We want to sell a six-axis collaborative arm with pruning shears and a camera, to ride on the back of a utility vehicle. The buyers are firms that fit out vineyard vehicles and a few farm-robotics labs. They can't find winter pruners, and they order from our catalogue, so it must arrive ready to bolt down. Plan on 1,000 a year. I'd like to build one for under 6,000 euros.

It needs 914 mm of reach and 6 kg at the flange, tool included. The shears must cut a 15 mm cane, which takes 1,150 N at mid-jaw, and close in 2.5 seconds. Their front 150 mm has to fit a 75 mm circle to get between canes. Canes catch on everything, so nothing may hang loose along the arm. The base and the tool's roll each need a full turn either way, so we never unwind in mid-row. It works in drizzle: IP54 for the arm. If power fails, it must hold its load. People walk beside it, so a bump has to stop it. The vehicle gives us 340 x 650 mm of floor, and two people lift it on, so 28 kg at most with its mounting.

Our cabinet is fixed: 48 V, about 250 W on average, an M23 connector, and a stop line for a category 1 stop. Keep the tool flange to ISO 9409-1-50-4-M6, and the foot to four M8 on a 132 mm circle, because some buyers have their own stands. We're a small machinery works. Tooling money won't stretch to a separate set of tools for every joint, and final assembly is four people at benches with hand tools.

# The design

**What a row of vines asks of the arm**

The hardest case is the arm stretched out level. With the wrist turned so that the flange lies farthest out, 945 mm from the shoulder's axis, the payload alone puts 6 × 9.81 × 0.945 = 56 N m on the shoulder. With the arm's own weight I estimate 131 N m there and 12 N m at the wrist, both to be confirmed on a prototype.

**Reaching the canes**

1. *Axes.* An upright base axis, three parallel axes (shoulder, elbow, first wrist) and two more wrist axes, each square to the one before. The reach is 430 + 374 + 110 = 914 mm. A wrist whose axes all meet in one point is easier to compute, but needs special nested housings. An offset wrist takes three equal joints.

2. *Two joint sizes.* Six sizes would each want their own dies.
   - One large size throughout fails. Its motor and reducer weigh 2.01 kg against 0.55 kg. Three of them about 0.85 m out add 3 × 1.46 × 9.81 × 0.85 = 37 N m, and the shoulder would need 168 N m where 140 is rated.
   - The small joint can't serve at the elbow: the payload alone gives 6 × 9.81 × 0.515 = 30 N m, against its 14.
   - So base, shoulder and elbow are large (118 mm across), and the wrist is small (84 mm).

3. *Drive.* Frameless motors turn hollow strain-wave reducers at 101:1 in one stage. A planetary gear would need several stages and put its sun where the wires must pass.

| | Large | Small |
|---|---|---|
| Motor × ratio, before losses | 1.8 × 101 = 182 N m | 0.4 × 101 = 40 N m |
| Rated at the joint | 140 N m | 14 N m |
| Needed (estimate) | 131 N m | 12 N m |
| Top speed, motor rpm / 101 | 196°/s | 267°/s |

The reducer's crossed rollers carry the tilting moment, so the only other output bearing is a thin one that steadies the cable tube.

4. *Links.* The upper arm and forearm are hollow, waisted castings. At the upper arm's 86 mm waist, with a 4.5 mm wall, a slipping brake's 253 N m gives 253,000 / 22,300 = 11 MPa. Solid or milled links would add mass or chips for no use.

**Holding the load when power fails**

5. *Brake.* A sprung pin drops between the four arms of a star on each rotor. A friction disc brake strong enough to hold would need a bigger magnet and more holding current. The star sits between two lined washers and slips under shock: 2 × 0.3 × 205 N × 16.25 mm = 2.0 N m, or 202 N m at a large joint. That is 1.5 times the load. Shims cap it at 253 N m, below the reducer's momentary 369. The price is sag: if the pin lands on an arm, the rotor can turn almost 90° before the next arm meets it, which is 0.9° at the joint and, from the shoulder alone, about 14 mm at full reach.

6. *Bumps.* Torque sensors in six joints would eat into the 6,000 euros. Motor current has to reveal a collision instead.

**Wires and seams that canes can't catch**

7. *Wires inside.* A hose pack outside would snag, and slip rings cost too much. Power, stop line and data run from board to board through 17 and 10 mm bores. They are tied on both sides of each joint, so the length on the axis takes the twist. At the shoulder that is 360° over 146 mm, or 2,470°/m, where the wire bears 2,550.

8. *Smooth seams.* Bolted flanges would need lugs. Instead each spigot is held by radial countersunk screws under a silicone band, and clocked by a dowel. The forearm's root has the wrist's diameter but the elbow's moment, an estimated 220 N m. It gets a 16 mm bonded spigot and sixteen M2.5 screws, which could carry it alone at 4 × 220 / (16 × 0.073) = 750 N each, where one of class 8.8 shears at about 0.6 × 800 × 3.39 = 1,600 N.

9. *Rain.* In each 1.5 mm turning gap a foam ring, squeezed by a third, presses a PTFE ring on the housing. Caps and foot have foam gaskets.

**Cutting inside a 75 mm circle**

10. *Jaw drive.* The cut needs 1,150 × 0.043 = 49 N m at the pivot. The gear motor gives 2.4 N m, so a sector gear would need another 21:1. Even with a pinion of 4 mm radius, its own radius would be over 80 mm. A ball screw of 4 mm lead pushes about 3,000 N through twin links onto a 20 mm lever. The 12.1 mm stroke takes 12.1 / 6.6 = 1.8 s.

11. *Place.* The shears stand 72 mm beside the tool axis, with the camera opposite. On the axis, their 92 mm base would cover the four flange screws.

**Sitting on the vehicle**

12. Two 45 mm square steel tubes carry the foot, on two 25 mm cross tubes. At 253 N m the 45 mm tubes see about 32 MPa at a bolt hole. Sleeves inside the tubes, 0.6 mm shorter than the room, let the foot's bolts and the rear bolts clamp hard. The two front bolts have no sleeve in the rail and are tightened to only 4 N m beyond what it takes to turn their locking nuts. That clamps with about 4 / (0.2 × 0.008) = 2,500 N, against the 1,000 N that the arm can pull there. Whether the bare 2 mm wall keeps that clamp on a shaking vehicle has still to be worked out; if not, these bolts need sleeves too.
13. Four sleeved holes in the cross tubes, just outside the rails and 180 × 268 mm apart, take the vehicle's M8 bolts. The rail bolts reach up to 20 mm below these tubes, so a 25 mm packer stands under each hole. With the holes 20 mm from the tubes' ends, the upper arm, swung down, could strike one of the rear packers, and the shears the other. With the arm out sideways, 63% of the 253 N m falls on the rear cross tube. That puts 0.63 × 253 / 0.18 = 890 N on each of its vehicle bolts, 43 mm from a rail bolt, where the tube sees 890 × 43 / 850 = 45 MPa.

**Making 1,000 arms**

- Housings, links, elbow and foot: A356, gravity die cast, T6. All but the foot need sand cores, since they are wider inside than at their mouths. One die per joint size makes 3,000 housings a year. Milling from solid would waste most of the metal, and pressure dies cost more and don't suit sand cores.
- Output flanges, bearing plates, motor housings, tool flange, bearing block: turned 6061.
- Rotor shafts: 42CrMo4, turned, with ground journals.
- Caps: PC-ABS, injection moulded. Shears' body: PA6-GF30, likewise, with its side holes drilled so that the moulds need no side cores for them.
- Bands: moulded silicone. Gaskets and face plates: die cut.
- Brake stars, washers, encoder carriers, brackets, foot cover, tool plate: laser cut. One milled brake holder fits both joint sizes.
- Blade and hook: O1, hardened and ground. Links: 42CrMo4. Pins: 16MnCr5, case hardened. Head frame: 7075-T6.
- Rails, cross members and sleeves: sawn S235 tube, zinc plated.
- Bought: motors, reducers, bearings, solenoids, encoder rings, ball screw, gear motor, camera, connectors, packers.

**Building and servicing it**

1. Build each rotor, then the drive module, on the bench, and check the brake's slip torque.
2. Slide the module into its housing. Add output flange, brake, drive board, encoder and cable bracket.
3. Slide the rail bolts' sleeves into the cross tubes first, since the outer ones shut them in. Then glue in the sleeves for the vehicle's bolts, and the packers under them. Lay the rails loose on their bolts, let the foot's dowels place them, then tighten.
4. Stack the joints and links upward, threading the wires as they go on and closing each seam with its screws and band.
5. Plug the wires into the joints' boards. Fit gaskets, caps and face plates.
6. Build shears and camera on their plate, and bolt it to the flange.

In service, each joint's drive board is reached under its cap. The shears' nose comes off by eight screws. The jaw pins are greased daily through three holes in its side.

**Check against the brief**

- Reach 914 mm: met.
- 6 kg: to be tested. The estimates at the flange face leave little in hand: 131 of 140 and 12 of 14 N m. A 6 kg load centred more than about 45 mm ahead of the flange must be derated.
- 1,150 N at mid-jaw: to be tested. Before friction in the links it is 3,000 × 19.7 / 43 = 1,370 N nearly shut, but only 3,000 × 17.9 / 43 = 1,250 N wide open. Near the tip it falls below 1,150 N, so thick canes belong in the inner half.
- Closing in 2.5 s: met, 1.8 s at rated speed.
- Front 150 mm in a 75 mm circle: met. The nose is 64 mm there, and the open blade's tip stands 33 mm off its axis.
- Nothing loose: met from foot to flange, missed beyond it, where short cables loop to camera and shears. Before release a smooth cover on the tool plate must enclose them; it has to clear the wrist through the full roll, and its weight comes off the 6 kg. Its shape, and how it opens for the plug at the flange, have still to be worked out.
- Full turns: met as joint travel, ±360° at base and roll. The controller must keep the tool off the arm. The wires have only 3% in hand on twist at the shoulder, so they need a life test.
- IP54: to be tested. The shears are open at the blade.
- Holding without power: to be tested. By calculation the brakes hold at least 1.5 times the estimated load, with the sag above. The buyers must be asked whether they can allow that drop; if not, the star needs more arms.
- Stopping at a bump: to be tested. People beside it: missed. The blade itself is never safe to touch, so the arm can't be released without a safeguard that opens the stop line in time to halt it before anyone comes within reach, and that the vines don't trip. It adds cost, and work pauses when people come close. What senses people among the vines, and from how far, has still to be worked out.
- Category 1 stop and 250 W: to be tested.
- Floor: met, 300 × 570 of the 340 × 650 mm.
- Ready to bolt down: met. The cross tubes come drilled and sleeved, with their packers on. The buyer adds four M8 bolts to suit his floor, which needs holes 180 × 268 mm apart.
- 28 kg: to be tested. The budget is 23.1 kg, but adding up the pieces gives nearer 25.5 kg, and the cable cover comes on top, so it must be weighed with it.
- Flange, foot and connector: met, with four M6 on a 50 mm circle within a 63 mm spigot, four M8 on 132 mm, and an M23 socket. On a buyer's own stand the foot's two dowels, 3.5 mm proud, need holes or must be left out.
- 6,000 euros: not costed. Two joint sizes, shared dies and no torque sensors serve it. Bought parts, castings and hours must be added up before release.
- Tooling: met. Six joints share two sets of tools, but for the last one's deeper cap.
- Four people with hand tools: not shown. Each would have to finish 250 arms a year, about one every working day, with 128 seam screws in each arm. A first build must be timed.
- Riding on the vehicle: not shown. Jolts add to the loads above, so a parking pose, and what brakes, seams and mounting bear in it, must be worked out.
- Weak spot: the countersinks lie 0.05 mm behind their threads to draw the seams together. That is less than drilling scatter, so the preload isn't certain. Either the offset must grow beyond the scatter, or the seams must be shown to last without preload.
- Not yet in the model: it still lacks the safeguard and the cable cover.

design.py (build123d, millimetres) builds the pieces and their assembly, and ends with product, the parts list, where each made piece names the folder of its shop programs. Its other words: bodies: what moves as one, the first standing still; joins: how the copies of a body hold; joints: a tree, each at 0 in the pose drawn; stops: copies that meet at the end of a range; loops: pins that close a linkage; couples: gears, screws, belts and cables; springs: their two ends; order: each copy with the way it comes from, and how far; show: about six seconds of the product at work; stands: false if it is held, hung or bolted down; mounted: what a wall, door or bench holds; yearly: how many are made in a year; spec: the ratings, loads, sizes and flows of such a product; drives: what moves each axis; tools: tool points with their payload; harnesses: wires and cables with their ends, holds and runs, cut to length. Part 1 of 4:

FILE: design.py
"""Six-axis collaborative arm, 6 kg and 914 mm, with pruning shears and a camera, on its mounting rails."""

import functools
import math
from types import SimpleNamespace

from build123d import *


# ---------------------------------------------------------------- links and pose
UPPER_ARM, FOREARM, FLANGE_REACH = 430, 374, 89  # between axes; the two links and the wrist's 110 make the reach
UPPER_WAIST, FORE_WAIST = 86, 60
YAW, LIFT, DROP, PITCH, SWING, ROLL = -9, 29, 49, 43, 10, 8

# ---------------------------------------------------------------- fits and screws
SLIP, BOND, PRESS = 0.04, 0.06, 0.02  # on the diameter: a pilot's play, a glue line, a press fit's grip
RETAINED = 0.02  # a bearing's play in a seat with retaining compound
CAM_PRESS = 0.035  # the rotor shaft's grip in the wave generator's H7 bore, which alone holds the thrust away from the shoulder
MILLED_SLIP, LEAD_IN = 0.1, 0.4  # a pilot's play in a casting, and its chamfer
SEAM_DRAW = 0.05  # a seam's countersinks lie this far behind its threads, so that the screws draw its faces together
SEAM_PIN, SEAM_PIN_L, SEAM_PIN_DEPTH, SEAM_PIN_SUNK = 4, 8, 5.5, 0.3  # a dowel in each spigot enters a slot in its socket and clocks the seam
RUBBER_GRIP, BAND_STRETCH = 0.3, 0.6  # on the diameter: how far rubber is drawn into its seat
PITCHES = {2.5: 0.45, 3: 0.5, 4: 0.7, 5: 0.8, 6: 1, 8: 1.25}
CLEARANCE = {2.5: 2.9, 3: 3.4, 4: 4.5, 6: 6.6, 8: 9}
SUNK_HEAD = 2.24  # ISO 10642, in diameters; screws in metal are set with medium thread locker

# ---------------------------------------------------------------- mount and foot
DECK = 88.5
RAIL, RAIL_LENGTH, RAIL_FRONT, TUBE_WALL = 45, 570, -185, 2
CROSS, CROSS_LENGTH, CROSS_LEFT, CROSS_Y = 25, 300, -130, (-168, 100)
RAIL_WASHER = (40, 40, 3)  # under the rear bolts, which take two thirds of the arm's moment
SLEEVE_D, SLEEVE_WALL = 16, 3  # crush sleeves in the cross members, and in the rails at the foot's and the rear bolts
SLEEVE_PLAY = 0.6  # a sleeve slides in from its tube's end, and its bolt draws both walls onto it
RAIL_SLEEVE, CROSS_SLEEVE = (size - 2 * TUBE_WALL - SLEEVE_PLAY for size in (RAIL, CROSS))
# The two front bolts lie bare in the rails, carry up to 1 kN and are tightened to 4 N m only, which clamps with 2.5 kN.
NUT_WASHER = (16, 8.4, 1.6)  # ISO 7089, under all eight nuts
VEHICLE_X = (-90, 90)  # the vehicle's own M8 bolts pass the cross members here, outside the rails but inside the arm's swing
PACKER = (25, 9, 25)  # under each of them; the rail bolts reach 20 below the cross members
FOOT_D, FOOT_H, FOOT_RIM, FOOT_FLARE, FOOT_BORE, FOOT_BAND = 150, 79, 9, 48, 102, 10
FOOT_CIRCLE, FOOT_SEAT, POCKET_WALL, POCKET_R = 132, 10, 36.5, 13  # four M8, each in a corner pocket with room for its washer and a socket
FOOT_PIN, FOOT_PIN_L, FOOT_PIN_DEPTH, FOOT_PIN_AT = 6, 10, 6.5, (60, 33)  # two dowels place the foot on its rails
PIN_SLOT = 10  # one enters a hole, the other a slot that points at it and takes up the rails' spacing
BOLT_XY = FOOT_CIRCLE / 2 * math.cos(math.radians(45))
COVER_D, COVER_T, COVER_RECESS, COVER_CIRCLE, COVER_SEAL = 124, 1.5, 4, 114, 109
TIE_MOUNT_Y, TIE_MOUNT_H = 15, 4.3  # on the cover
INLET_Z, INLET_FACE, INLET_SPOT, INLET_THREAD = 50, 56, 26, 20  # M23 socket at the back, M20 x 1.5

# ---------------------------------------------------------------- the two joint sizes
# A joint's z runs from the seam at its output toward the cap
LARGE = SimpleNamespace(
    name="Large", dia=118, wall=4.5, link_wall=4.5, neck_d=116, neck_z=64, neck=80, blend=4, seam=107, slant=20, top=150,
    cap_r=53, cap_n=2.7, recess_r=37, recess_n=2.9,
    socket=106, spigot=10, socket_depth=13, band=9, seam_screw=3, seam_length=10, seam_count=16, seam_at=5,
    end_bore=111, collar=109, web_recess=86, shelf=46, shelf_t=10,
    # strain-wave reducer, size 25
    gear_d=110, gear_circle=102, gear_holes=12, gear_screw=4, ring_z=15, hat_z=34, gear_end=37, hat_pilot=88,
    spline_d=85, spline_end=12, spline_circle=77, spline_holes=16, cup_d=63, race_d=86, hub_end=18,
    module_length=30, mount_length=40, output_length=12,
    # frameless motor and its shaft
    case_d=86, stator_d=76, stator_bore=46, stack=(50, 76), winding=5, wall_z=83, lead_hole=9,
    bearing=(30, 42, 7), bearing_z=39, seal=(40, 5), hub_d=48, shaft_end=28, flats=26.5, shaft_bore=24, rotor_seat=33,
    # the front bearing's two snap rings: their thickness, and the outside and inside of the one in the plate and the one on the shaft
    snap_t=1.5, plate_ring=(43.2, 38.6), shaft_ring=(33.6, 29),
    # brake, encoders and board; the circlip is DIN 471: its groove, thickness and outside
    clutch_d=36, circlip=(26.6, 1.5, 33), ring_seat=26, brake_r=28.5, tube=(22, 17), steady=(20, 27, 4), ring_d=44.5, track_r=18.5, read_gap=1.5,
    pillar_r=33, top_pillar=15, tab=13, board_d=98, board_flat=42,
    bus_plug=(31, 13), motor_plug=37, brake_plug=(42, 148), amps=10.5, bus_amps=4.5)
SMALL = SimpleNamespace(
    name="Small", dia=84, wall=4, link_wall=3.5, neck_d=82, neck_z=52, neck=58, blend=8, seam=90, slant=26, top=130,
    cap_r=38.5, cap_n=2, recess_r=29.2, recess_n=2,
    socket=73, spigot=8, socket_depth=11, band=7.5, seam_screw=2.5, seam_length=8, seam_count=8, seam_at=4,
    end_bore=78, collar=76, web_recess=52, shelf=33, shelf_t=10,
    # strain-wave reducer, size 14
    gear_d=70, gear_circle=64, gear_holes=8, gear_screw=3, ring_z=12.5, hat_z=22, gear_end=25, hat_pilot=56,
    spline_d=50, spline_end=10, spline_circle=44, spline_holes=8, cup_d=36, race_d=50, hub_end=14,
    module_length=20, mount_length=30, output_length=12,
    # frameless motor and its shaft
    case_d=57, stator_d=50, stator_bore=30, stack=(36, 52), winding=4, wall_z=58, lead_hole=7,
    bearing=(17, 26, 5), bearing_z=26, seal=(25, 4), hub_d=31, shaft_end=16, flats=15, shaft_bore=13, rotor_seat=19.5,
    snap_t=1.2, plate_ring=(26.8, 23.3), shaft_ring=(19.6, 16.2),
    # brake, encoders and board
    clutch_d=21, circlip=(15.2, 1, 19.6), ring_seat=15, brake_r=21, tube=(12, 10), steady=(12, 18, 4), ring_d=29, track_r=11.25, read_gap=1.25,
    pillar_r=25.5, top_pillar=20, tab=15, board_d=66, board_flat=29,
    bus_plug=(22, 10.5), motor_plug=25.5, brake_plug=(27.5, 157), amps=3, bus_amps=2)
GAP, BAND_T = 1.5, 1  # the turning gap at a seam, and a band's thickness
SLIDE_T, CUSHION_T = 0.5, 1.5  # in that gap a foam ring, squeezed by a third, presses a PTFE ring on the housing
FLANGE_WEB, OUTPUT_Z, COLLAR_END, SHAFT_GAP, FELT_T = -4, 2, 4, 1.5, 2
PLATE_T, HAT_RECESS, REAR_WALL, WAVE_GAP = 3, 1.5, 9, 0.7
PLATE_LIP, PLATE_HUB = 2.5, 3  # ahead of the front bearing and behind it; it takes the wave generator's thrust both ways, and the rear one floats
PILLAR_ANGLES, BRAKE_ANGLE, LEAD_ANGLE = (60, 180, 300), 120, 240
LOW_PILLAR, MID_PILLAR, PILLAR_AF, PILLAR_STUD, LONG_STUD = 15, 10, 5, 5, 10
BOARD_T, RING_T, MOTOR_RING_T = 1.6, 7.5, 2.5
RING_ROOM = 0.3  # the encoder rings lie read_gap from the board, over reading chips that stand 1 high, and leave this room over the parts under them
CARRIER_T, CARRIER_ARM, CARRIER_RIM, STEADY_OUT = 5, 8, 4, 0.5  # a three-armed plate carries the bearing next to the joint's encoder ring
CARRIER_LIP = 1  # that bearing is pressed in against this lip, and slides off the tube with its carrier
HUB_WALL, HUB_SCREW_ANGLE = 4, 205  # a set screw holds the joint's encoder ring, so that the board under it can be changed
STAR_GAP, STAR_T, STAR_ARMS, STAR_ARM_W = 0.5, 2, 4, 5
WASHER_T, LINING_T, CLUTCH_SPRING = 1, 0.5, 2.5  # the star lies between two keyed washers with friction linings, and slips if the pin drops at speed
SHIM_T, GROOVE_PLAY = 0.5, 0.1  # a shim of 0.2 to 0.7 between the clutch spring and its circlip sets the torque at which it slips
HOLDER_X, HOLDER_W, HOLDER_H, HOLDER_RELIEF, HOLDER_SCREWS = (-5.2, 6.3), 23, 8, 3, ((3, -8), (3, 8))
COIL_D, COIL_H, COIL_NOSE, PIN_D, PIN_L, PIN_STROKE, BRAKE_SPRING = 10.5, 24, 8, 4, 18, 3, (2, 0.2, 9)
COIL_OHMS = 60
BRACKET_T, BRACKET_W, BRACKET_BEND = 1.5, 6, 1.5
BUNDLE, PAD_WALL, PAD_L = 3.2, 0.8, 7  # the bus is tied to each tab over a silicone sleeve
CAP_WALL, CAP_EDGE, RECESS_DEPTH, BADGE_T, GASKET_T, GASKET_GAP, GASKET_W = 2.5, 4, 2, 0.5, 2, 1.35, 2.8
RIB_T, RIB_H, RIB_REACH, RIB_PLAY, RIB_DRAFT = 1.5, 3.2, 6, 0.1, 0.6  # ribs centre each cap in its housing's bore and take its knocks
RIB_ANGLES = [quarter + side for quarter in (0, 90, 180, 270) for side in (-15, 0, 15)]
LABEL_Z, LABEL_ARC, LABEL_T = (5.5, 79), 56, 0.2  # the rating label, on the first housing opposite its neck
END_CAP_EXTRA, BUTTON_D, BUTTON_THREAD = 20, 40, 22  # the last cap is deeper, for the hand-guiding button

# ---------------------------------------------------------------- elbow and tool flange
ELBOW_Z, ELBOW_NECK, ELBOW_END, ELBOW_TOP, ELBOW_R, ELBOW_WEB, ELBOW_WINDOW, ELBOW_BLEND = 54, 72, 97, 105, 54, 6, 54, 3
# ISO 9409-1-50-4-M6
ISO_CIRCLE, ISO_SPIGOT, ISO_RECESS, ISO_DEPTH, ISO_PIN, ISO_PIN_DEPTH, ISO_THREAD = 50, 63, 31.5, 6, 6, 7.5, 9.5
FLANGE_L, FLANGE_STEP, FLANGE_FLOOR, FLANGE_ROOM, FLANGE_BAND = FLANGE_REACH - SMALL.neck_z, 5, 13, 66, 8
OUTLET_Z, OUTLET_FACE, OUTLET_SPOT, OUTLET_THREAD, PLUG_L = -20.5, 40, 16, 12, 32  # M12 tool socket
TOOL_BOARD_D, TOOL_BOARD_FLAT, TOOL_BOARD_SCREWS, TOOL_SPACER = 62, 22, ((0, -26), (0, 26)), 3
BOARD_TIE, BOARD_TIE_SPAN, BOARD_TIE_HOLE = (-13, 9), 7, 3  # the bus is tied to the tool board in front of its plug
TOOL_HEADER, TOOL_LEADS = (13, -2), 50  # the socket's leads reach out of the flange to take their housing, and then lie in a loop

# ---------------------------------------------------------------- the nets of each plug, from pin 1 on
BUS, PHASES, BRAKE_NETS, BUTTON_NETS = ("+48V", "GND", "SAFE", "CANH", "CANL"), ("U", "V", "W"), ("+48V_BRAKE", "BRAKE"), ("BUTTON", "GND")
FUSED_BUS = ("+48V_OUT", *BUS[1:])
TOOL_NETS = ("+24V_A", "GND", "DI1", "DI2", "DO1", "DO2", "AI", "AO", "RS485A", "RS485B", "+24V_B", "GND")
TOOL_AMPS = [1 if net.startswith(("+24V", "GND")) else 0.1 for net in TOOL_NETS]
BUTTON_PLUG = (2, 27)  # on the small drive board

# ---------------------------------------------------------------- tool plate, camera and shears
TOOL_PLATE_T, TOOL_PLATE_R, SHEAR_OFFSET = 4, 38, 72
CAMERA, CAMERA_X, CAMERA_SCREWS, CAMERA_SOCKET = (34, 42, 23), 61, ((-10, 8), (10, 8)), -10
TIE_SLOT = (-36, -36)
M8_SPIGOT, M8_LENGTH, M8_BEAD, M8_BODY, M8_LEVEL, M8_ARM = 6.5, 6, 0.35, 9.5, -8, 13  # M8 snap-in sockets and their angled plugs
# Each cup of the shears' body: diameters at its root and tip, length, radius of its screws, their first angle and size, their flutes' radius and floor.
# The base is smooth outside: its screws lie in wells under the barrel.
SHEAR_BASE = SimpleNamespace(root=92, tip=86, length=36, screws=37.5, turn=0, count=4, size=3, flute=3.3, floor=4)
SHEAR_BARREL = SimpleNamespace(root=83, tip=71, length=56, screws=35, turn=22.5, count=8, size=3, flute=3.3, floor=4)
SHEAR_NOSE = SimpleNamespace(root=65, tip=54, length=100, screws=30, turn=22.5, count=8, size=2.5, flute=2.5, floor=4.5)
CUP_WALL = 2.5
LUG_ANGLE, LUG_R, LUG_W, LUG_L, DRAIN_D, DRAIN_Z = 197, 48, 18, 33, 3, 21  # a hollow lug on the base's lower side, with a drain
WINDOW, WINDOW_AT = (40, 9), (3.3, 2)  # in the nose's end, as small as the jaws let it be
OIL_HOLE, OILER_D, OILER_Z = 6, 5, 127  # the hole in the nose's side leads to a grease nipple in the frame
GUN_HOLE = 4  # three in the nose's far side let a needle gun at the pins while the jaws stand parked
# The drive inside, measured from the plate's face
GEARMOTOR_D, GEARMOTOR_Z, GEARMOTOR_CIRCLE, GEARMOTOR_PILOT, GEARMOTOR_SHAFT, THRUST_BEARING = 42, (10.5, 74.5), 36, 25, 8, (12, 28, 12)
FRAME_Z = SHEAR_BASE.length + SHEAR_BARREL.length
FRAME_FIXING = SimpleNamespace(screws=26.5, turn=0, count=8)  # the frame stays on the barrel when the nose comes off for cleaning
FRAME_FLANGE, FRAME_FLANGE_D, FRAME_D, FRAME_BORE, FRAME_BORE_END, SLOT_Z = 4, 66, 30, 26, 156, 150
FRAME_COLLAR_D, FRAME_COLLAR = 45, 2.5  # bored in one with the pusher's guide, it centres the screw's bearing block
HEAD_D, HEAD_Z, FRAME_END, NOTCH = 44, 174, 193, (1, 168.5)
FORK_D, FORK_Z, FORK_RAMP = 32.5, (140, 157), 5  # the fork's root, as thick as the key for the frame's screws lets it be
BLADE_T, SLOT_W, CHEEK, CHEEK_Z, SIDE_PLAY = 4, 12.15, 10.5, 160, 0.04
PIVOT, PIVOT_D, LEVER, LEVER_SHUT, TANG_PIN, TANG_PIN_L, TANG_HOLE, SPACER_D = (12, 185), 8, 20, 176.5, 5, 20, (0.5, -16), 15
PIVOT_HEAD, PIVOT_FLATS, PIVOT_THREAD, PIVOT_RELIEF, PIVOT_WASHER = (12, 4), (10, 3), (5, 9.5), (3.8, 1.6), (15, 5.3, 2)
PIVOT_SHOULDER = 2 * CHEEK - 0.3  # it fills both cheeks, but for the travel with which the nut sets the blade's side play
LINK, LINK_W, LINK_PIN, EYE_PLAY, PIN_PORT = 24, 12, 8, 0.05, 8.5  # the link pin is pressed in through a port in the frame
GREASE_CUP, GREASE_WAY, GREASE_OUTLET = 4, 2, 1.5  # each of the three pins is drilled from its end to the middle of the eye that rocks on it
BLADE_OPEN, BLADE_WIDE, BEVEL = 18, 35, 25  # degrees: parked, as it stands; fully open; and the cutting edge
BLADE_EDGE, BLADE_BACK, BLADE_THROAT = ((1, 18), (2.5, 35), (-8, 67)), ((-15.5, 36), (-16, 0)), (-3, 0)
BLADE_HUB, BLADE_EYE, THROAT_R, BACK_R, RUN_OUT = 17, 13, 6, 12, 4  # the bevel runs out on the grinding wheel's radius, ahead of the neck
NUT_D, NUT_L, NUT_NOSE, SCREW_D, SCREW_END, SCREW_LEAD = 25.5, 24, (20, 10), 12, 140, 4
SCREW_COLLAR = 2.5  # the nut stops on it just past wide open, before the blade meets the nose
NUT_GROOVE = (23.5, 4)  # it lies under the nipple when the jaws are shut, and a hole leads from it to the balls
PUSHER_D, BUSH_L, WIPER_L, PUSHER_L, TONGUE_D, PUSHER_HOLE = 23, 16, 3, 25, 19, (13, 22.5)
PUSHER_PIN = (-3, 32)  # off the axis, so that the links' force points at the middle of the bush and does not cock it

for j in (LARGE, SMALL):
    j.plate_end = j.gear_end + PLATE_T
    j.seal_z = j.bearing_z - PLATE_LIP - j.seal[1]
    j.bearing_end = j.bearing_z + j.bearing[2]
    j.rear = j.wall_z + REAR_WALL
    j.board = j.rear + LOW_PILLAR
    j.star = j.rear + STAR_GAP
    j.clutch_start = j.star - LINING_T - WASHER_T
    j.clutch_end = j.star + STAR_T + LINING_T + WASHER_T + CLUTCH_SPRING
    j.groove = j.clutch_end + SHIM_T
    j.motor_ring = j.board - j.read_gap - MOTOR_RING_T
    j.carrier = j.board + BOARD_T + MID_PILLAR
    j.tube_end = j.carrier - STEADY_OUT + j.steady[2]
    j.bracket = j.carrier + CARRIER_T
    j.lip = j.bearing[1] - 3.5  # a housing's shoulder, which touches the outer ring only
    j.lead_z = j.stack[1] + j.winding / 2
    j.gear_angles = [360 * (k + 0.5) / j.gear_holes for k in range(j.gear_holes)]
    j.module_angles = j.gear_angles[1::4]  # these screws hold the drive module together
    j.mount_angles = [a for a in j.gear_angles if a not in j.module_angles]  # and these hold it in its housing
    j.spline_angles = [360 * (k + 0.5) / j.spline_holes for k in range(j.spline_holes)]

# The forearm's root has the wrist's diameter but the elbow's moment, 220 N m when J3's brake slips. Its long spigot is bonded with epoxy,
#   3.5 MPa, and cures with the faces clamped together; its sixteen screws could carry that alone
ROOT = SimpleNamespace(**vars(SMALL) | dict(spigot=16, socket_depth=17, seam_count=16))

UP = (Align.CENTER, Align.CENTER, Align.MIN)
DOWN = (Align.CENTER, Align.CENTER, Align.MAX)
FLIP = Rot(180, 0, 0)
K5, G6 = 0.01, 0.01  # a journal over its bearing's bore, and a sliding one under it


# ================================================================ helpers
def polar(r, angle):
    return r * math.cos(math.radians(angle)), r * math.sin(math.radians(angle))


def ring_of(d, angles, z=0):
    return [(*polar(d / 2, a), z) for a in angles]


def turned(start, outside, inside=(), edge=LEAD_IN):
    """Half section (r, z) of a turned piece from its steps (diameter, up to z), with every outer corner chamfered."""
    def stairs(steps):
        levels = [start, *(z for _, z in steps)]
        return [(d / 2, z) for (d, _), low, high in zip(steps, levels, levels[1:]) for z in (low, high)]

    corners = stairs(outside) + stairs(inside or [(0, outside[-1][1])])[::-1]
    points = []
    for before, p, after in zip(corners[-1:] + corners, corners, corners[1:] + corners[:1]):
        a, b = math.dist(before, p), math.dist(p, after)
        convex = (p[0] - before[0]) * (after[1] - p[1]) - (p[1] - before[1]) * (after[0] - p[0]) > 0
        if edge and convex and p[0] > 0 and min(a, b) > 2.2 * edge:
            points += [tuple(u + (v - u) * edge / far for u, v in zip(p, q)) for q, far in ((before, a), (after, b))]
        else:
            points.append(p)
    return points


def outline(points, plane=Plane.XZ):
    """A face through the points. A point in a list of its own is the middle of an arc."""
    with BuildSketch(plane) as sketch:
        with BuildLine():
            for before, p, after in zip(points[-1:] + points, points, points[1:] + points[:1]):
                if isinstance(p, list):
                    ThreePointArc(before, p[0], after)
                elif not isinstance(after, list):
                    Line(p, after)
        make_face()
    return sketch.sketch


def squircle_reach(r, n, angle):
    return r / sum(abs(v) ** n for v in polar(1, angle)) ** (1 / n)


def squircle(r, n, z=0, slant=0):
    """A rounded square, r to its flats; n = 2 gives a circle. With slant, its plane rises along x."""
    points = []
    for angle in range(0, 360, 15):
        x, y = polar(-squircle_reach(r, n, angle), angle)
        points.append(Vector(x, y, z + x * math.tan(math.radians(slant))))
    return Face(Wire([Edge.make_spline(points, periodic=True, parameters=list(range(25)))]))


def make_round(profile):
    with BuildPart() as piece:
        revolve(outline(profile), Axis.Z)
    return piece.part


def make_ring(outer, bore, height, edge=0):
    return make_round(turned(0, [(outer, height)], [(bore, height)], edge))


def shaft_groove(d, low, high):
    """What a grooving tool takes from a shaft, down to d."""
    return make_round(turned(low, [(d + 6, high)], [(d, high)], 0))


def drill_depth(d, depth):
    """Full-diameter depth of the core hole under a blind thread."""
    return depth + 2 * PITCHES[d]


@functools.cache
def tapped_hole(d, depth):
    """A blind thread below z = 0, with its core hole and the drill's point."""
    core, deep = (d - PITCHES[d]) / 2, drill_depth(d, depth)
    return make_round([(0, 0), (0, -deep - core * math.tan(math.radians(20))), (core, -deep), (core, -depth), (d / 2, -depth), (d / 2, 0)])


def seam_places(j, d, draw=0):
    """The radial screws of a seam at z = 0, with the socket below it: on diameter d, each z pointing outward."""
    return [Rot(0, 0, 360 * (k + 0.5) / j.seam_count) * neck_end(-j.seam_at - draw, d / 2) for k in range(j.seam_count)]


def seam_pin_hole(j):
    return neck_end(-j.seam_at, j.socket / 2)


def seam_slot_depth(j):
    return j.seam_at + SEAM_PIN / 2 + 0.5


def seam_slot(j):
    with BuildPart() as slot:
        with Locations((j.socket / 2, 0)):
            Box(j.neck_d - j.socket, SEAM_PIN + SLIP, seam_slot_depth(j), align=DOWN)
    return slot.part


def seat_d(j):
    return j.neck_d - 2 * BAND_T


def socket_cut(j, band):
    """What is machined from a socket that ends at z = 0: bore, lead-in, band seat, countersunk holes and the dowel's slot."""
    r, deep = j.socket / 2, j.socket_depth
    head, shank = SUNK_HEAD * j.seam_screw / 2, CLEARANCE[j.seam_screw] / 2
    sunk = make_round([(0, 0.1), (0, -6), (shank, -6), (shank, shank - head), (head + 0.1, 0.1)])
    with BuildPart() as cut:
        revolve(outline([(0, 0), (0, -deep), (r, -deep), (r, -LEAD_IN), (r + LEAD_IN, 0)]), Axis.Z)
        revolve(outline(turned(-band, [(j.neck_d + 3, 0)], [(seat_d(j), 0)], 0)), Axis.Z)
        with Locations(*seam_places(j, seat_d(j), SEAM_DRAW)):
            add(sunk)
        add(seam_slot(j))
    return cut.part


def neck_end(height, length):
    return Pos(length, 0, height) * Rot(0, 90, 0)


def seam_plane(j, lift=0):
    return Plane((0, 0, j.seam), x_dir=(polar(1, j.slant)[0], 0, polar(1, j.slant)[1]),
                 z_dir=(-polar(1, j.slant)[1], 0, polar(1, j.slant)[0])).offset(lift)


# ================================================================ mount and foot
def make_tube(size, length, plane, holes, pinned=()):
    with BuildPart() as tube:
        with BuildSketch(plane):
            RectangleRounded(size, size, 1.5 * TUBE_WALL)
            RectangleRounded(size - 2 * TUBE_WALL, size - 2 * TUBE_WALL, 0.5 * TUBE_WALL, mode=Mode.SUBTRACT)
        extrude(amount=length)
        with Locations(*holes):
            Hole(CLEARANCE[8] / 2)
        if pinned:
            with BuildSketch():
                with Locations(pinned[0]):
                    Circle((FOOT_PIN + EYE_PLAY) / 2)
                with Locations(pinned[1]):
                    SlotOverall(PIN_SLOT, FOOT_PIN + MILLED_SLIP, rotation=PIN_LINE)
            extrude(amount=size, mode=Mode.SUBTRACT)
    return tube.part


FOOT_HOLES = [(0, y - RAIL_FRONT, 0) for y in (-BOLT_XY, BOLT_XY)]
RAIL_HOLES = [(0, y - RAIL_FRONT, 0) for y in CROSS_Y] + FOOT_HOLES
FOOT_PINS = [(side * FOOT_PIN_AT[0], side * FOOT_PIN_AT[1]) for side in (-1, 1)]
PINNED_HOLES = [(x - math.copysign(BOLT_XY, x), y - RAIL_FRONT, 0) for x, y in FOOT_PINS]  # both in each rail, so that the two are alike
PIN_LINE = math.degrees(math.atan2(FOOT_PIN_AT[1], FOOT_PIN_AT[0]))
CROSS_HOLES = [(x - CROSS_LEFT, 0, 0) for x in (-BOLT_XY, BOLT_XY, *VEHICLE_X)]
FOOT_ANGLES, COVER_ANGLES = (45, 135, 225, 315), (0, 90, 180, 270)
INLET = Pos(0, INLET_FACE, INLET_Z) * Rot(-90, 0, 0)


def make_rail():
    return make_tube(RAIL, RAIL_LENGTH, Plane.ZX, RAIL_HOLES, PINNED_HOLES)


def make_cross_member():
    return make_tube(CROSS, CROSS_LENGTH, Plane.YZ, CROSS_HOLES)


def make_rail_sleeve():
    return make_ring(SLEEVE_D, SLEEVE_D - 2 * SLEEVE_WALL, RAIL_SLEEVE)


def make_cross_sleeve():
    return make_ring(SLEEVE_D, SLEEVE_D - 2 * SLEEVE_WALL, CROSS_SLEEVE)


def foot_flare():
    """The foot's outside from its rim up to the straight part: an arc that ends tangent."""
    r, out, high = LARGE.neck_d / 2, (FOOT_D - LARGE.neck_d) / 2, FOOT_FLARE - FOOT_RIM
    radius = (out ** 2 + high ** 2) / (2 * out)
    return [(FOOT_D / 2, FOOT_RIM), [(r + radius - math.sqrt(radius ** 2 - high ** 2 / 4), FOOT_FLARE - high / 2)], (r, FOOT_FLARE)]


def foot_profile():
    j, seat = LARGE, FOOT_H - LARGE.socket_depth
    return [(COVER_D / 2 + 0.3, 0), (FOOT_D / 2 - LEAD_IN, 0), (FOOT_D / 2, LEAD_IN), *foot_flare(),
            (j.neck_d / 2, FOOT_H - FOOT_BAND), (seat_d(j) / 2, FOOT_H - FOOT_BAND), (seat_d(j) / 2, FOOT_H),
            (j.socket / 2 + LEAD_IN, FOOT_H), (j.socket / 2, FOOT_H - LEAD_IN), (j.socket / 2, seat), (FOOT_BORE / 2, seat),
            (FOOT_BORE / 2, COVER_RECESS + GASKET_GAP), (COVER_SEAL / 2, COVER_RECESS + GASKET_GAP), (COVER_SEAL / 2, COVER_RECESS),
            (COVER_D / 2 + 0.3, COVER_RECESS)]


def make_foot():
    with BuildPart() as foot:
        revolve(outline(foot_profile()), Axis.Z)
        with BuildSketch(Plane.XY.offset(FOOT_SEAT)):  # a pocket round each nut
            with GridLocations(2 * POCKET_WALL + 50, 2 * POCKET_WALL + 50, 2, 2):
                RectangleRounded(50, 50, POCKET_R)
        extrude(amount=FOOT_H - FOOT_BAND - FOOT_SEAT, mode=Mode.SUBTRACT)
        with Locations(*[Pos(p) * FLIP for p in FOOT_PINS]):
            Hole((FOOT_PIN - PRESS) / 2, FOOT_PIN_DEPTH + 0.5)
        with Locations(*ring_of(FOOT_CIRCLE, FOOT_ANGLES, FOOT_SEAT)):
            Hole(CLEARANCE[8] / 2)
        with Locations((0, 0, FOOT_H)):
            add(socket_cut(LARGE, FOOT_BAND), mode=Mode.SUBTRACT)
        with Locations(*[Pos(p) * Rot(180, 0, 0) for p in ring_of(COVER_CIRCLE, COVER_ANGLES, COVER_RECESS)]):
            add(tapped_hole(3, 7.5), mode=Mode.SUBTRACT)
        with Locations(INLET):
            Cylinder(INLET_SPOT / 2, 10, align=UP, mode=Mode.SUBTRACT)
            Cylinder(INLET_THREAD / 2, 12, align=DOWN, mode=Mode.SUBTRACT)
    return foot.part


def make_foot_gasket():
    return make_ring(COVER_SEAL - 0.4, FOOT_BORE, GASKET_T)


def make_foot_cover():
    with BuildPart() as cover:
        Cylinder(COVER_D / 2, COVER_T, align=UP)
        with Locations(*ring_of(COVER_CIRCLE, COVER_ANGLES)):
            Hole(CLEARANCE[3] / 2)
    return cover.part


# ================================================================ housings and links
@functools.cache
def housing_skin(j_name):
    """The outside of a T housing, longer at all three ends than it is machined."""
    j = SIZES[j_name]
    with BuildPart() as skin:
        with Locations((0, 0, -10)):
            Cylinder(j.dia / 2, j.top + 10, rotation=(0, 0, 180), align=UP)
        with Locations(neck_end(j.neck_z, 0)):
            Cylinder(j.neck_d / 2, j.neck + 10, align=UP)
        fillet([e for e in skin.edges() if e.geom_type not in (GeomType.LINE, GeomType.CIRCLE)], j.blend)
    return skin.part


def neck_room(j, length, past=0):
    """Half section of the cast hollow of a neck, which narrows to a collar for the socket."""
    wide, narrow, collar = j.neck_d / 2 - j.wall, j.socket / 2 - 1.5, length - j.spigot - 4
    return [(0, 0), (wide, 0), (wide, collar - 3), (narrow, collar), (narrow, length + past), (0, length + past)]


def lead_notch(j):
    """The motor's leads pass this notch in the shelf as the drive module slides in."""
    return Pos(*polar(j.case_d / 2 + 2, LEAD_ANGLE)) * make_round(turned(j.gear_end, [(j.lead_hole + 2, j.lead_z)], edge=0))


def housing_room(j, past=1):
    """The cast hollow of a T housing; a shelf crosses it and carries the drive module."""
    with BuildPart() as room:
        with Locations((0, 0, -past)):
            Cylinder(j.dia / 2 - j.wall, j.top - 5, rotation=(0, 0, 180), align=UP)
        with Locations(neck_end(j.neck_z, 0)):
            add(make_round(neck_room(j, j.neck, past)))
        with BuildSketch(Plane.XY.offset(j.shelf)):
            with Locations((j.end_bore / 2 + 1, 0)):
                Rectangle(2 * j.dia, 2 * j.dia, align=(Align.MAX, Align.CENTER))
            Circle(j.case_d / 2, mode=Mode.SUBTRACT)
        extrude(amount=j.shelf_t, mode=Mode.SUBTRACT)
        add(lead_notch(j))
    return room.part


def rear_bore_end(j):
    return math.floor(j.seam - j.end_bore / 2 * math.tan(math.radians(j.slant)) - RIB_REACH)


def make_housing(j):
    bore, pilot = j.end_bore / 2, j.case_d / 2
    with BuildPart() as housing:
        add(housing_skin(j.name))
        split(bisect_by=Plane.XY.offset(GAP), keep=Keep.TOP)
        split(bisect_by=Plane.YZ.offset(j.neck), keep=Keep.BOTTOM)
        split(bisect_by=seam_plane(j), keep=Keep.BOTTOM)
        add(housing_room(j), mode=Mode.SUBTRACT)
        revolve(outline([(0, GAP), (bore + LEAD_IN, GAP), (bore, GAP + LEAD_IN), (bore, j.shelf), (pilot + LEAD_IN, j.shelf),
                         (pilot, j.shelf + LEAD_IN), (0, j.shelf + LEAD_IN)]), Axis.Z, mode=Mode.SUBTRACT)
        with Locations((0, 0, rear_bore_end(j))):
            Cylinder(j.end_bore / 2, j.top, rotation=(0, 0, 180), align=UP, mode=Mode.SUBTRACT)
        with Locations(*ring_of(j.gear_circle, j.mount_angles, j.shelf)):
            Cylinder(j.gear_screw / 2, j.shelf_t, align=UP, mode=Mode.SUBTRACT)
        with Locations(neck_end(j.neck_z, j.neck)):
            add(socket_cut(j, j.band), mode=Mode.SUBTRACT)
    return housing.part


def elbow_sections(inset, low, high):
    """The elbow is round at its seam and a rounded square under its lid."""
    return [squircle(LARGE.neck_d / 2 - inset, 2, low), squircle(ELBOW_R - inset, LARGE.cap_n, high)]


def elbow_skin(stock=15):
    """The elbow's outside, longer at all three ends than it is machined."""
    with BuildPart() as skin:
        sections = elbow_sections(0, LARGE.band, ELBOW_END)
        loft(sections, ruled=True)
        extrude(sections[0], LARGE.band + stock, dir=(0, 0, -1))
        extrude(sections[1], stock, dir=(0, 0, 1))
        with Locations(neck_end(ELBOW_Z, 0)):
            Cylinder(SMALL.neck_d / 2, ELBOW_NECK + stock, align=UP)
        fillet(skin.edges().filter_by(GeomType.BSPLINE).filter_by_position(Axis.Z, LARGE.band + 1, ELBOW_END - 1), ELBOW_BLEND)
    return skin.part


def elbow_room(past=1):
    with BuildPart() as room:
        loft(elbow_sections(LARGE.wall, LARGE.spigot + 2, ELBOW_END - ELBOW_WEB), ruled=True)
        revolve(outline(turned(-past, [(LARGE.socket - 3, LARGE.socket_depth), (ELBOW_WINDOW, ELBOW_END + past)], edge=0)), Axis.Z)
        with Locations(neck_end(ELBOW_Z, 0)):
            Cylinder(SMALL.socket / 2 - 1.5, ELBOW_NECK + past, align=UP)
    return room.part


ELBOW_SEAM = Rot(180, 0, 0)


def make_elbow():
    with BuildPart() as elbow:
        add(elbow_skin())
        split(bisect_by=Plane.XY, keep=Keep.TOP)
        split(bisect_by=Plane.XY.offset(ELBOW_END), keep=Keep.BOTTOM)
        split(bisect_by=Plane.YZ.offset(ELBOW_NECK), keep=Keep.BOTTOM)
        add(elbow_room(), mode=Mode.SUBTRACT)
        with Locations(ELBOW_SEAM):
            add(socket_cut(LARGE, LARGE.band), mode=Mode.SUBTRACT)
        with Locations(neck_end(ELBOW_Z, ELBOW_NECK)):
            add(socket_cut(ROOT, ROOT.band), mode=Mode.SUBTRACT)
        with Locations(*ring_of(2 * LARGE.pillar_r, PILLAR_ANGLES, ELBOW_END)):
            Cylinder(1.5, ELBOW_WEB, align=DOWN, mode=Mode.SUBTRACT)
    return elbow.part


UPPER_LENGTH, FORE_LENGTH = UPPER_ARM - 2 * LARGE.neck, FOREARM - ELBOW_NECK - SMALL.neck


def link_hollow(ends, length, waist, past=0):
    """The cored inside of a link, from its far end back; it thickens behind each spigot."""
    j, tip = ends
    wall, mouth = j.link_wall, j.socket / 2 - 2.2 * j.seam_screw
    near = j.neck_d / 2 - wall - (j.neck_d - waist) / 2 * (1 - (1 - 28 / length) ** 2)
    return [(mouth, length + tip.spigot + past), (mouth, length - 3), (near, length - 14), [(waist / 2 - wall, length / 2)],
            (near, 14), (mouth, 3), (mouth, -j.spigot - past)]


def link_spigot(j):
    r = (j.socket - MILLED_SLIP) / 2
    return [(r - 2 * LEAD_IN, -j.spigot), (r, 2 * LEAD_IN - j.spigot), (r, 0), (j.neck_d / 2, 0)]


def link_holes(ends, length):
    """The places of a link's threads, and of its two dowels."""
    seams = list(zip(ends, (Location(), Pos(0, 0, length) * FLIP)))
    return [seam * p for j, seam in seams for p in seam_places(j, j.socket)], [seam * seam_pin_hole(j) for j, seam in seams]


def make_link(ends, length, waist):
    (j, tip), (threads, dowels) = ends, link_holes(ends, length)
    far = [(r, length - z) for r, z in link_spigot(tip)[::-1]]
    with BuildPart() as link:
        revolve(outline([*link_spigot(j), [(waist / 2, length / 2)], *far, *link_hollow(ends, length, waist)]), Axis.Z)
        with Locations(*threads):
            Cylinder(j.seam_screw / 2, 9, align=DOWN, mode=Mode.SUBTRACT)
        with Locations(*dowels):
            Cylinder((SEAM_PIN - PRESS) / 2, 9, align=DOWN, mode=Mode.SUBTRACT)
    return link.part


def make_upper_arm():
    return make_link((LARGE, LARGE), UPPER_LENGTH, UPPER_WAIST)


def make_forearm():
    return make_link((ROOT, SMALL), FORE_LENGTH, FORE_WAIST)


# ================================================================ caps, gaskets, face plates and bands
def cap_body(j, rim, crown, top, inset=0):
    """A cap's outside or, with inset, its hollow: from the rim up to a bevelled edge and a sunken face."""
    r, n, z, slant = rim
    with BuildPart() as body:
        bevels = [polar(CAP_EDGE - inset, a) for a in ((0, 90) if inset else (0, 30, 60, 90))]
        loft([squircle(r - inset, n, z, slant), *(squircle(crown - CAP_EDGE + out, j.cap_n, top - CAP_EDGE + up) for out, up in bevels)], ruled=True)
        floor, wide = top - RECESS_DEPTH - inset, j.recess_r + 0.4 * inset
        loft([squircle(wide, j.recess_n, floor), squircle(wide + RECESS_DEPTH + 0.5, j.recess_n, floor + RECESS_DEPTH + 0.5)],
             ruled=True, mode=Mode.SUBTRACT)
    return body.part


def cap_shape(j, extra=0):
    lift = GASKET_GAP / math.cos(math.radians(j.slant))
    seat = j.bracket + j.top_pillar + extra
    return SimpleNamespace(j=j, rim=(j.dia / 2, 2, j.seam + lift, j.slant), crown=j.cap_r, top=j.top + extra, ribs=True, button=bool(extra),
                           seats=[seat if a == 180 else seat + BRACKET_T for a in PILLAR_ANGLES])


LID_SHAPE = SimpleNamespace(j=LARGE, rim=(ELBOW_R, LARGE.cap_n, ELBOW_END + GASKET_GAP, 0), crown=ELBOW_R - 0.1, top=ELBOW_TOP,
                            ribs=False, button=False, seats=[ELBOW_END] * 3)


def cap_bosses(c):
    root = c.top - RECESS_DEPTH - CAP_WALL / 2
    return [Pos(*polar(c.j.pillar_r, a)) * make_round([(0, z), (4.7, z), (4.9, root), (0, root)]) for a, z in zip(PILLAR_ANGLES, c.seats)]


def cap_ribs(c):
    """They run down the inside of the wall and on past the rim, where their tips lead into the housing's bore."""
    r, _, z, slant = c.rim
    pilot, middle, ribs = c.j.end_bore / 2 - RIB_PLAY, r - CAP_WALL / 2, []
    for a in RIB_ANGLES:
        rise = polar(1, a)[0] * math.tan(math.radians(slant))
        low, shoulder, crown = z + rise * pilot - RIB_REACH, z + LEAD_IN, squircle_reach(c.crown, c.j.cap_n, a)
        thin, thick = RIB_T / 2, RIB_T / 2 + (c.top - low) * math.tan(math.radians(RIB_DRAFT))
        root = min(crown - CAP_WALL - 0.8, pilot - RIB_H - thick + thin)
        with BuildPart() as rib:
            extrude(outline([(pilot - RIB_H, low), (pilot - 2 * LEAD_IN, low), (pilot, low + RIB_REACH / 2 + LEAD_IN), (pilot, shoulder + rise * pilot),
                             (middle, shoulder + rise * middle), (crown - CAP_WALL / 2, c.top - CAP_EDGE), (root, c.top - CAP_WALL + LEAD_IN)]),
                    CAP_WALL, both=True)
            extrude(outline([(-thin, low), (thin, low), (thick, c.top), (-thick, c.top)], Plane.YZ), r, both=True, mode=Mode.INTERSECT)
        ribs.append(Rot(0, 0, a) * rib.part)
    return ribs


def cap_holes(c):
    holes = [Pos(*polar(c.j.pillar_r, a)) * make_round([(0, z), (1.7, z), (1.75, z + CAP_WALL), (3.05, z + CAP_WALL), (3.15, c.top), (0, c.top)])
             for a, z in zip(PILLAR_ANGLES, c.seats)]
    if c.button:
        low, r = c.top - RECESS_DEPTH - CAP_WALL, BUTTON_THREAD / 2
        holes.append(make_round([(0, low), (r + 0.15, low), (r + 0.25, c.top), (0, c.top)]))
    return holes


def make_cap(c):
    with BuildPart() as cap:
        add(cap_body(c.j, c.rim, c.crown, c.top))
        add(cap_body(c.j, c.rim, c.crown, c.top, CAP_WALL), mode=Mode.SUBTRACT)
        add(cap_bosses(c))
        if c.ribs:
            add(cap_ribs(c))
        add(cap_holes(c), mode=Mode.SUBTRACT)
    return cap.part


def make_end_cap():
    return make_cap(cap_shape(SMALL, END_CAP_EXTRA))


def make_elbow_lid():
    return make_cap(LID_SHAPE)


def make_gasket(j):
    r, stretch = j.dia / 2 - 0.2, 1 / math.cos(math.radians(j.slant))
    with BuildPart() as gasket:
        with BuildSketch():
            Ellipse(r * stretch, r)
            Ellipse((r - GASKET_W) * stretch, r - GASKET_W, mode=Mode.SUBTRACT)
        extrude(amount=GASKET_T)
    return gasket.part


def make_lid_gasket():
    with BuildPart() as gasket:
        extrude(squircle(ELBOW_R - 0.2, LARGE.cap_n), GASKET_T)
        extrude(squircle(ELBOW_R - 0.2 - GASKET_W, LARGE.cap_n), GASKET_T, mode=Mode.SUBTRACT)
    return gasket.part


def make_face_plate(j, hole=0):
    """A self-adhesive plate in the cap's sunken face, over its screws."""
    with BuildPart() as plate:
        if j.recess_n == 2:
            Cylinder(j.recess_r - 0.2, BADGE_T, align=UP)
        else:
            extrude(squircle(j.recess_r - 0.2, j.recess_n), BADGE_T)
        if hole:
            Hole(hole / 2)
    return plate.part


def make_button_plate():
    return make_face_plate(SMALL, BUTTON_D + 0.5)


def make_band(j, width):
    return make_ring(j.neck_d + 0.2, seat_d(j) - BAND_STRETCH, width)


def make_foot_band():
    return make_band(LARGE, FOOT_BAND)


def make_flange_band():
    return make_band(SMALL, FLANGE_BAND)


def make_seam_ring(j, thickness):
    return make_ring(j.neck_d - 0.5, j.collar + 0.4, thickness)


# ================================================================ made pieces of a joint
def output_flange_profile(j):
    return turned(-j.spigot, [(j.socket - MILLED_SLIP, 0), (j.collar, COLLAR_END)],
                  [(j.web_recess, FLANGE_WEB), (j.tube[1], FLANGE_WEB + 1), (j.tube[0] + BOND, OUTPUT_Z), (j.spline_d + SLIP, COLLAR_END)])


def seam_thread(j):
    """Depth of a radial thread: the screw's reach into the spigot, and two pitches."""
    return j.seam_length - (seat_d(j) - j.socket) / 2 + 2 * PITCHES[j.seam_screw]


def make_output_flange(j):
    with BuildPart() as flange:
        revolve(outline(output_flange_profile(j)), Axis.Z)
        with Locations(*ring_of(j.spline_circle, j.spline_angles)):
            Hole(CLEARANCE[j.gear_screw] / 2)
        with Locations(*seam_places(j, j.socket)):
            add(tapped_hole(j.seam_screw, seam_thread(j)), mode=Mode.SUBTRACT)
        with Locations(seam_pin_hole(j)):
            Hole((SEAM_PIN - PRESS) / 2, SEAM_PIN_DEPTH)
    return flange.part


def cable_tube_profile(j, stock=0):
    """Its far end is the journal for the joint's encoder ring and its bearing."""
    body = [(j.tube[0], j.board)] if j.tube[0] > j.steady[0] else []
    return turned(FLANGE_WEB + 1, [*body, (j.steady[0] - G6 + 2 * stock, j.tube_end)], [(j.tube[1], j.tube_end)], 0.3)


def bearing_plate_profile(j):
    end = j.bearing_end + PLATE_HUB
    return turned(j.seal_z,
                  [(j.hub_d, j.gear_end - HAT_RECESS + 0.3), (j.hat_pilot - SLIP, j.gear_end), (j.gear_d - 0.4, j.plate_end),
                   (j.stator_d, j.plate_end + 2), (j.hub_d, end)],
                  [(j.seal[0], j.bearing_z - PLATE_LIP), (j.lip, j.bearing_z), (j.bearing[1] + RETAINED, end)])


def plate_groove(j):
    return j.plate_ring[0], j.bearing_end, j.bearing_end + j.snap_t + GROOVE_PLAY


def make_bearing_plate(j):
    floor, low, high = plate_groove(j)
    with BuildPart() as plate:
        revolve(outline(bearing_plate_profile(j)), Axis.Z)
        with Locations((0, 0, low)):
            Cylinder(floor / 2, high - low, align=UP, mode=Mode.SUBTRACT)
        with Locations(*ring_of(j.gear_circle, j.gear_angles, j.gear_end)):
            Hole(CLEARANCE[j.gear_screw] / 2)
    return plate.part


def motor_housing_profile(j):
    return turned(j.plate_end, [(j.gear_d - 0.4, j.shelf), (j.case_d - MILLED_SLIP, j.rear)],
                  [(j.stator_d + BOND, j.stack[1]), (j.stator_d - 2, j.wall_z), (j.bearing[1], j.wall_z + j.bearing[2] + WAVE_GAP), (j.lip, j.rear)])


def brake_place(j):
    return Rot(0, 0, BRAKE_ANGLE) * Pos(j.brake_r, 0, j.rear)


def lead_place(j):
    return Rot(0, 0, LEAD_ANGLE) * Pos(j.case_d / 2, 0, j.lead_z) * Rot(0, 90, 0)


def holder_screws(j):
    return [tuple((brake_place(j) * Pos(p)).position) for p in HOLDER_SCREWS]


PILLAR_THREAD, HOLDER_THREAD = PILLAR_STUD + 1, 5


def make_motor_housing(j):
    with BuildPart() as housing:
        revolve(outline(motor_housing_profile(j)), Axis.Z)
        with Locations(*ring_of(j.gear_circle, j.mount_angles, j.shelf)):
            Hole(CLEARANCE[j.gear_screw] / 2)
        with Locations(*ring_of(j.gear_circle, j.module_angles, j.shelf)):
            Hole(j.gear_screw / 2)
        with Locations(*ring_of(2 * j.pillar_r, PILLAR_ANGLES, j.rear)):
            add(tapped_hole(3, PILLAR_THREAD), mode=Mode.SUBTRACT)
        with Locations(*holder_screws(j)):
            add(tapped_hole(2.5, HOLDER_THREAD), mode=Mode.SUBTRACT)
        with Locations(lead_place(j)):  # the motor's leads leave here
            Cylinder(j.lead_hole / 2, 8, align=DOWN, mode=Mode.SUBTRACT)
    return housing.part


def shaft_ends(j):
    """The two stretches with flats: under the wave generator, and under the brake's washers."""
    return (OUTPUT_Z + SHAFT_GAP, j.hub_end), (j.clutch_start, j.motor_ring + MOTOR_RING_T)


def rotor_shaft_profile(j, stock=0):
    (start, hub), (star, end) = shaft_ends(j)
    journal, seat = j.bearing[0] + K5 + 2 * stock, j.rotor_seat - BOND
    return turned(start, [(j.shaft_end + CAM_PRESS + 2 * stock, hub), (journal, j.bearing_end), (seat, j.stack[1]), (j.rotor_seat + 2.5, j.stack[1] + 2),
                          (seat, j.wall_z), (journal, star), (j.shaft_end - BOND, j.motor_ring), (j.ring_seat - BOND, end)], [(j.shaft_bore, end)], 0.3)

def shaft_grooves(j):
    """For the front bearing's snap ring and the brake's circlip."""
    return ((j.shaft_ring[1], j.bearing_z - j.snap_t - GROOVE_PLAY, j.bearing_z), (j.circlip[0], j.groove - GROOVE_PLAY, j.groove + j.circlip[1]))


def make_rotor_shaft(j):
    with BuildPart() as shaft:
        revolve(outline(rotor_shaft_profile(j)), Axis.Z)
        for low, high in shaft_ends(j):
            with Locations(*[(0, side * (j.flats / 2 + 2), low) for side in (-1, 1)]):
                Box(j.shaft_end, 4, high - low, align=UP, mode=Mode.SUBTRACT)
        add([shaft_groove(*groove) for groove in shaft_grooves(j)], mode=Mode.SUBTRACT)
    return shaft.part


def flatted(d, flats):
    with BuildSketch() as sketch:
        Circle(d / 2)
        Rectangle(d + 1, flats, mode=Mode.INTERSECT)
    return sketch.sketch


def make_brake_star(j):
    root = j.brake_r - PIN_D / 2 - 1.5
    with BuildPart() as star:
        with BuildSketch() as plan:
            Circle(root)
            with PolarLocations(j.brake_r, STAR_ARMS, BRAKE_ANGLE + 180 / STAR_ARMS):
                Rectangle(12, STAR_ARM_W)
            Circle(j.brake_r + 1, mode=Mode.INTERSECT)
            fillet([v for v in plan.vertices() if math.hypot(v.X, v.Y) < root + 0.1 and abs(v.Y) > 0.01], 1)
        extrude(amount=STAR_T)
        Hole(j.shaft_end / 2 + 0.1)
    return star.part


def make_friction_washer(j):
    with BuildPart() as washer:
        Cylinder(j.clutch_d / 2, WASHER_T, align=UP)
        extrude(flatted(j.shaft_end + 0.15, j.flats + 0.2), WASHER_T, mode=Mode.SUBTRACT)
    return washer.part


HOLDER_ARC = LARGE.brake_r + 1.6  # clears the star of either size


def make_brake_holder():
    with BuildPart() as holder:
        with BuildSketch():
            with Locations((sum(HOLDER_X) / 2, 0)):
                RectangleRounded(HOLDER_X[1] - HOLDER_X[0], HOLDER_W, 2)
        extrude(amount=HOLDER_H)
        with Locations((-LARGE.brake_r, 0)):
            Cylinder(HOLDER_ARC, HOLDER_RELIEF, align=UP, mode=Mode.SUBTRACT)
        Hole(COIL_NOSE / 2)
        with Locations(*HOLDER_SCREWS):
            Hole(CLEARANCE[2.5] / 2)
    return holder.part


def make_brake_spring():
    outer, wire, length = BRAKE_SPRING
    return make_ring(outer, outer - 2 * wire, length)


def make_drive_board(j):
    with BuildPart() as board:
        with BuildSketch():
            Circle(j.board_d / 2)
            with Locations((j.board_flat, 0)):  # the wires pass this flat on their way to the neck
                Rectangle(20, j.board_d, align=(Align.MIN, Align.CENTER), mode=Mode.SUBTRACT)
            Circle(j.tube[0] / 2 + 1, mode=Mode.SUBTRACT)
            with PolarLocations(j.brake_r, 1, BRAKE_ANGLE):
                Circle(COIL_D / 2 + 0.75, mode=Mode.SUBTRACT)
            with Locations(*ring_of(2 * j.pillar_r, PILLAR_ANGLES)):
                Circle(1.6, mode=Mode.SUBTRACT)
        extrude(amount=BOARD_T)
    return board.part


def make_encoder_carrier(j):
    hub = j.steady[1] / 2 + CARRIER_RIM
    with BuildPart() as carrier:
        with BuildSketch() as plan:
            Circle(hub)
            with PolarLocations(j.pillar_r / 2, len(PILLAR_ANGLES), PILLAR_ANGLES[0]):
                SlotCenterToCenter(j.pillar_r, CARRIER_ARM)
            fillet([v for v in plan.vertices() if math.hypot(v.X, v.Y) < hub + 0.1 and abs(v.Y) > 0.01], 2)
        extrude(amount=CARRIER_T)
        Hole(j.steady[1] / 2 - CARRIER_LIP)
        Cylinder((j.steady[1] - K5) / 2, j.steady[2] - STEADY_OUT, align=UP, mode=Mode.SUBTRACT)
        chamfer(carrier.faces().sort_by(Axis.Z)[0].inner_wires()[0].edges(), LEAD_IN)
        with Locations(*ring_of(2 * j.pillar_r, PILLAR_ANGLES)):
            Hole(CLEARANCE[3] / 2)
    return carrier.part


def bracket_tabs(j):
    """Outer faces of the bracket's two tabs: the wires from the tube are tied to one, those to the neck to the other."""
    return BUNDLE / 2 + PAD_WALL, j.board_flat


def make_cable_bracket(j):
    inner, outer = bracket_tabs(j)
    x, y = polar(j.pillar_r, PILLAR_ANGLES[0])
    with BuildPart() as bracket:
        with BuildSketch(Plane.XZ):
            with Locations(((inner + outer) / 2, j.tab)):
                RectangleRounded(outer - inner, 2 * j.tab, BRACKET_BEND + BRACKET_T)
                RectangleRounded(outer - inner - 2 * BRACKET_T, 2 * (j.tab - BRACKET_T), BRACKET_BEND, mode=Mode.SUBTRACT)
                Rectangle(j.dia, j.dia, align=(Align.CENTER, Align.MIN), mode=Mode.SUBTRACT)
        extrude(amount=BRACKET_W / 2, both=True)
        with BuildSketch():
            with Locations((x, 0)):
                SlotCenterToCenter(2 * y, BRACKET_W + 1, rotation=90)
        extrude(amount=BRACKET_T)
        with Locations((x, y), (x, -y)):
            Hole(CLEARANCE[3] / 2)
    return bracket.part


SIZES = {"Large": LARGE, "Small": SMALL}


def make_large_housing():
    return make_housing(LARGE)


def make_small_housing():
    return make_housing(SMALL)


def make_large_cap():
    return make_cap(cap_shape(LARGE))


def make_small_cap():
    return make_cap(cap_shape(SMALL))


def make_large_gasket():
    return make_gasket(LARGE)


def make_small_gasket():
    return make_gasket(SMALL)


def make_large_face_plate():
    return make_face_plate(LARGE)


def make_small_face_plate():
    return make_face_plate(SMALL)


def make_large_band():
    return make_band(LARGE, LARGE.band)


def make_small_band():
    return make_band(SMALL, SMALL.band)


def make_large_slide_ring():
    return make_seam_ring(LARGE, SLIDE_T)


def make_small_slide_ring():
    return make_seam_ring(SMALL, SLIDE_T)


def make_large_seam_gasket():
    return make_seam_ring(LARGE, CUSHION_T)


def make_small_seam_gasket():
    return make_seam_ring(SMALL, CUSHION_T)


def make_large_friction_washer():
    return make_friction_washer(LARGE)


def make_small_friction_washer():
    return make_friction_washer(SMALL)


def make_large_output_flange():
    return make_output_flange(LARGE)


def make_small_output_flange():
    return make_output_flange(SMALL)


def make_large_cable_tube():
    return make_round(cable_tube_profile(LARGE))


def make_small_cable_tube():
    return make_round(cable_tube_profile(SMALL))


def make_large_bearing_plate():
    return make_bearing_plate(LARGE)


def make_small_bearing_plate():
    return make_bearing_plate(SMALL)


def make_large_motor_housing():
    return make_motor_housing(LARGE)


def make_small_motor_housing():
    return make_motor_housing(SMALL)


def make_large_rotor_shaft():
    return make_rotor_shaft(LARGE)


def make_small_rotor_shaft():
    return make_rotor_shaft(SMALL)


def make_large_brake_star():
    return make_brake_star(LARGE)


def make_small_brake_star():
    return make_brake_star(SMALL)


def make_large_drive_board():
    return make_drive_board(LARGE)


def make_small_drive_board():
    return make_drive_board(SMALL)


def make_large_encoder_carrier():
    return make_encoder_carrier(LARGE)


def make_small_encoder_carrier():
    return make_encoder_carrier(SMALL)


def make_large_cable_bracket():
    return make_cable_bracket(LARGE)


def make_small_cable_bracket():
    return make_cable_bracket(SMALL)


# ================================================================ tool flange and plate
ISO_ANGLES = (45, 135, 225, 315)
OUTLET = Pos(OUTLET_FACE, 0, OUTLET_Z) * Rot(0, 90, 0)
FLANGE_SEAM = Pos(0, 0, -FLANGE_L) * FLIP


def tool_flange_profile():
    return turned(-FLANGE_L, [(seat_d(SMALL), FLANGE_BAND - FLANGE_L), (SMALL.neck_d, -FLANGE_STEP), (ISO_SPIGOT - 0.02, 0)],
                  [(SMALL.socket, SMALL.spigot + 1 - FLANGE_L), (FLANGE_ROOM, -FLANGE_FLOOR), (0, -ISO_DEPTH), (ISO_RECESS, 0)])


def make_tool_flange():
    with BuildPart() as flange:
        revolve(outline(tool_flange_profile()), Axis.Z)
        with Locations(*[FLANGE_SEAM * p for p in seam_places(SMALL, seat_d(SMALL), SEAM_DRAW)]):
            CounterSinkHole(CLEARANCE[SMALL.seam_screw] / 2, SUNK_HEAD * SMALL.seam_screw / 2, 5, 90)
        with Locations(FLANGE_SEAM):
            add(seam_slot(SMALL), mode=Mode.SUBTRACT)
        with Locations(*ring_of(ISO_CIRCLE, ISO_ANGLES)):
            add(tapped_hole(6, ISO_THREAD), mode=Mode.SUBTRACT)
        with Locations((ISO_CIRCLE / 2, 0)):
            Hole(ISO_PIN / 2, ISO_PIN_DEPTH)
        with Locations(*[Pos(*p, -FLANGE_FLOOR) * Rot(180, 0, 0) for p in TOOL_BOARD_SCREWS]):
            add(tapped_hole(2.5, 6.5), mode=Mode.SUBTRACT)
        with Locations(OUTLET):
            Cylinder(OUTLET_SPOT / 2, 3, align=UP, mode=Mode.SUBTRACT)
            Cylinder(OUTLET_THREAD / 2, 10, align=DOWN, mode=Mode.SUBTRACT)
    return flange.part


def make_tool_board():
    with BuildPart() as board:
        with BuildSketch():
            Circle(TOOL_BOARD_D / 2)
            with Locations((TOOL_BOARD_FLAT, 0)):
                Rectangle(20, TOOL_BOARD_D, align=(Align.MIN, Align.CENTER), mode=Mode.SUBTRACT)
            with Locations(*TOOL_BOARD_SCREWS):
                Circle(1.35, mode=Mode.SUBTRACT)
            with Locations(BOARD_TIE), GridLocations(BOARD_TIE_SPAN, 0, 2, 1):
                Circle(BOARD_TIE_HOLE / 2, mode=Mode.SUBTRACT)
        extrude(amount=BOARD_T)
    return board.part


def cup_angles(cup):
    return [cup.turn + 360 * k / cup.count for k in range(cup.count)]


def cup_screws(cup, z=0):
    return ring_of(2 * cup.screws, cup_angles(cup), z)


CABLE_HOLE, CABLE_HOLES = 12, ((-SHEAR_OFFSET, 0), (CAMERA_X, CAMERA_SOCKET))
CAMERA_HOLES = [(CAMERA_X + x, y) for x, y in CAMERA_SCREWS]
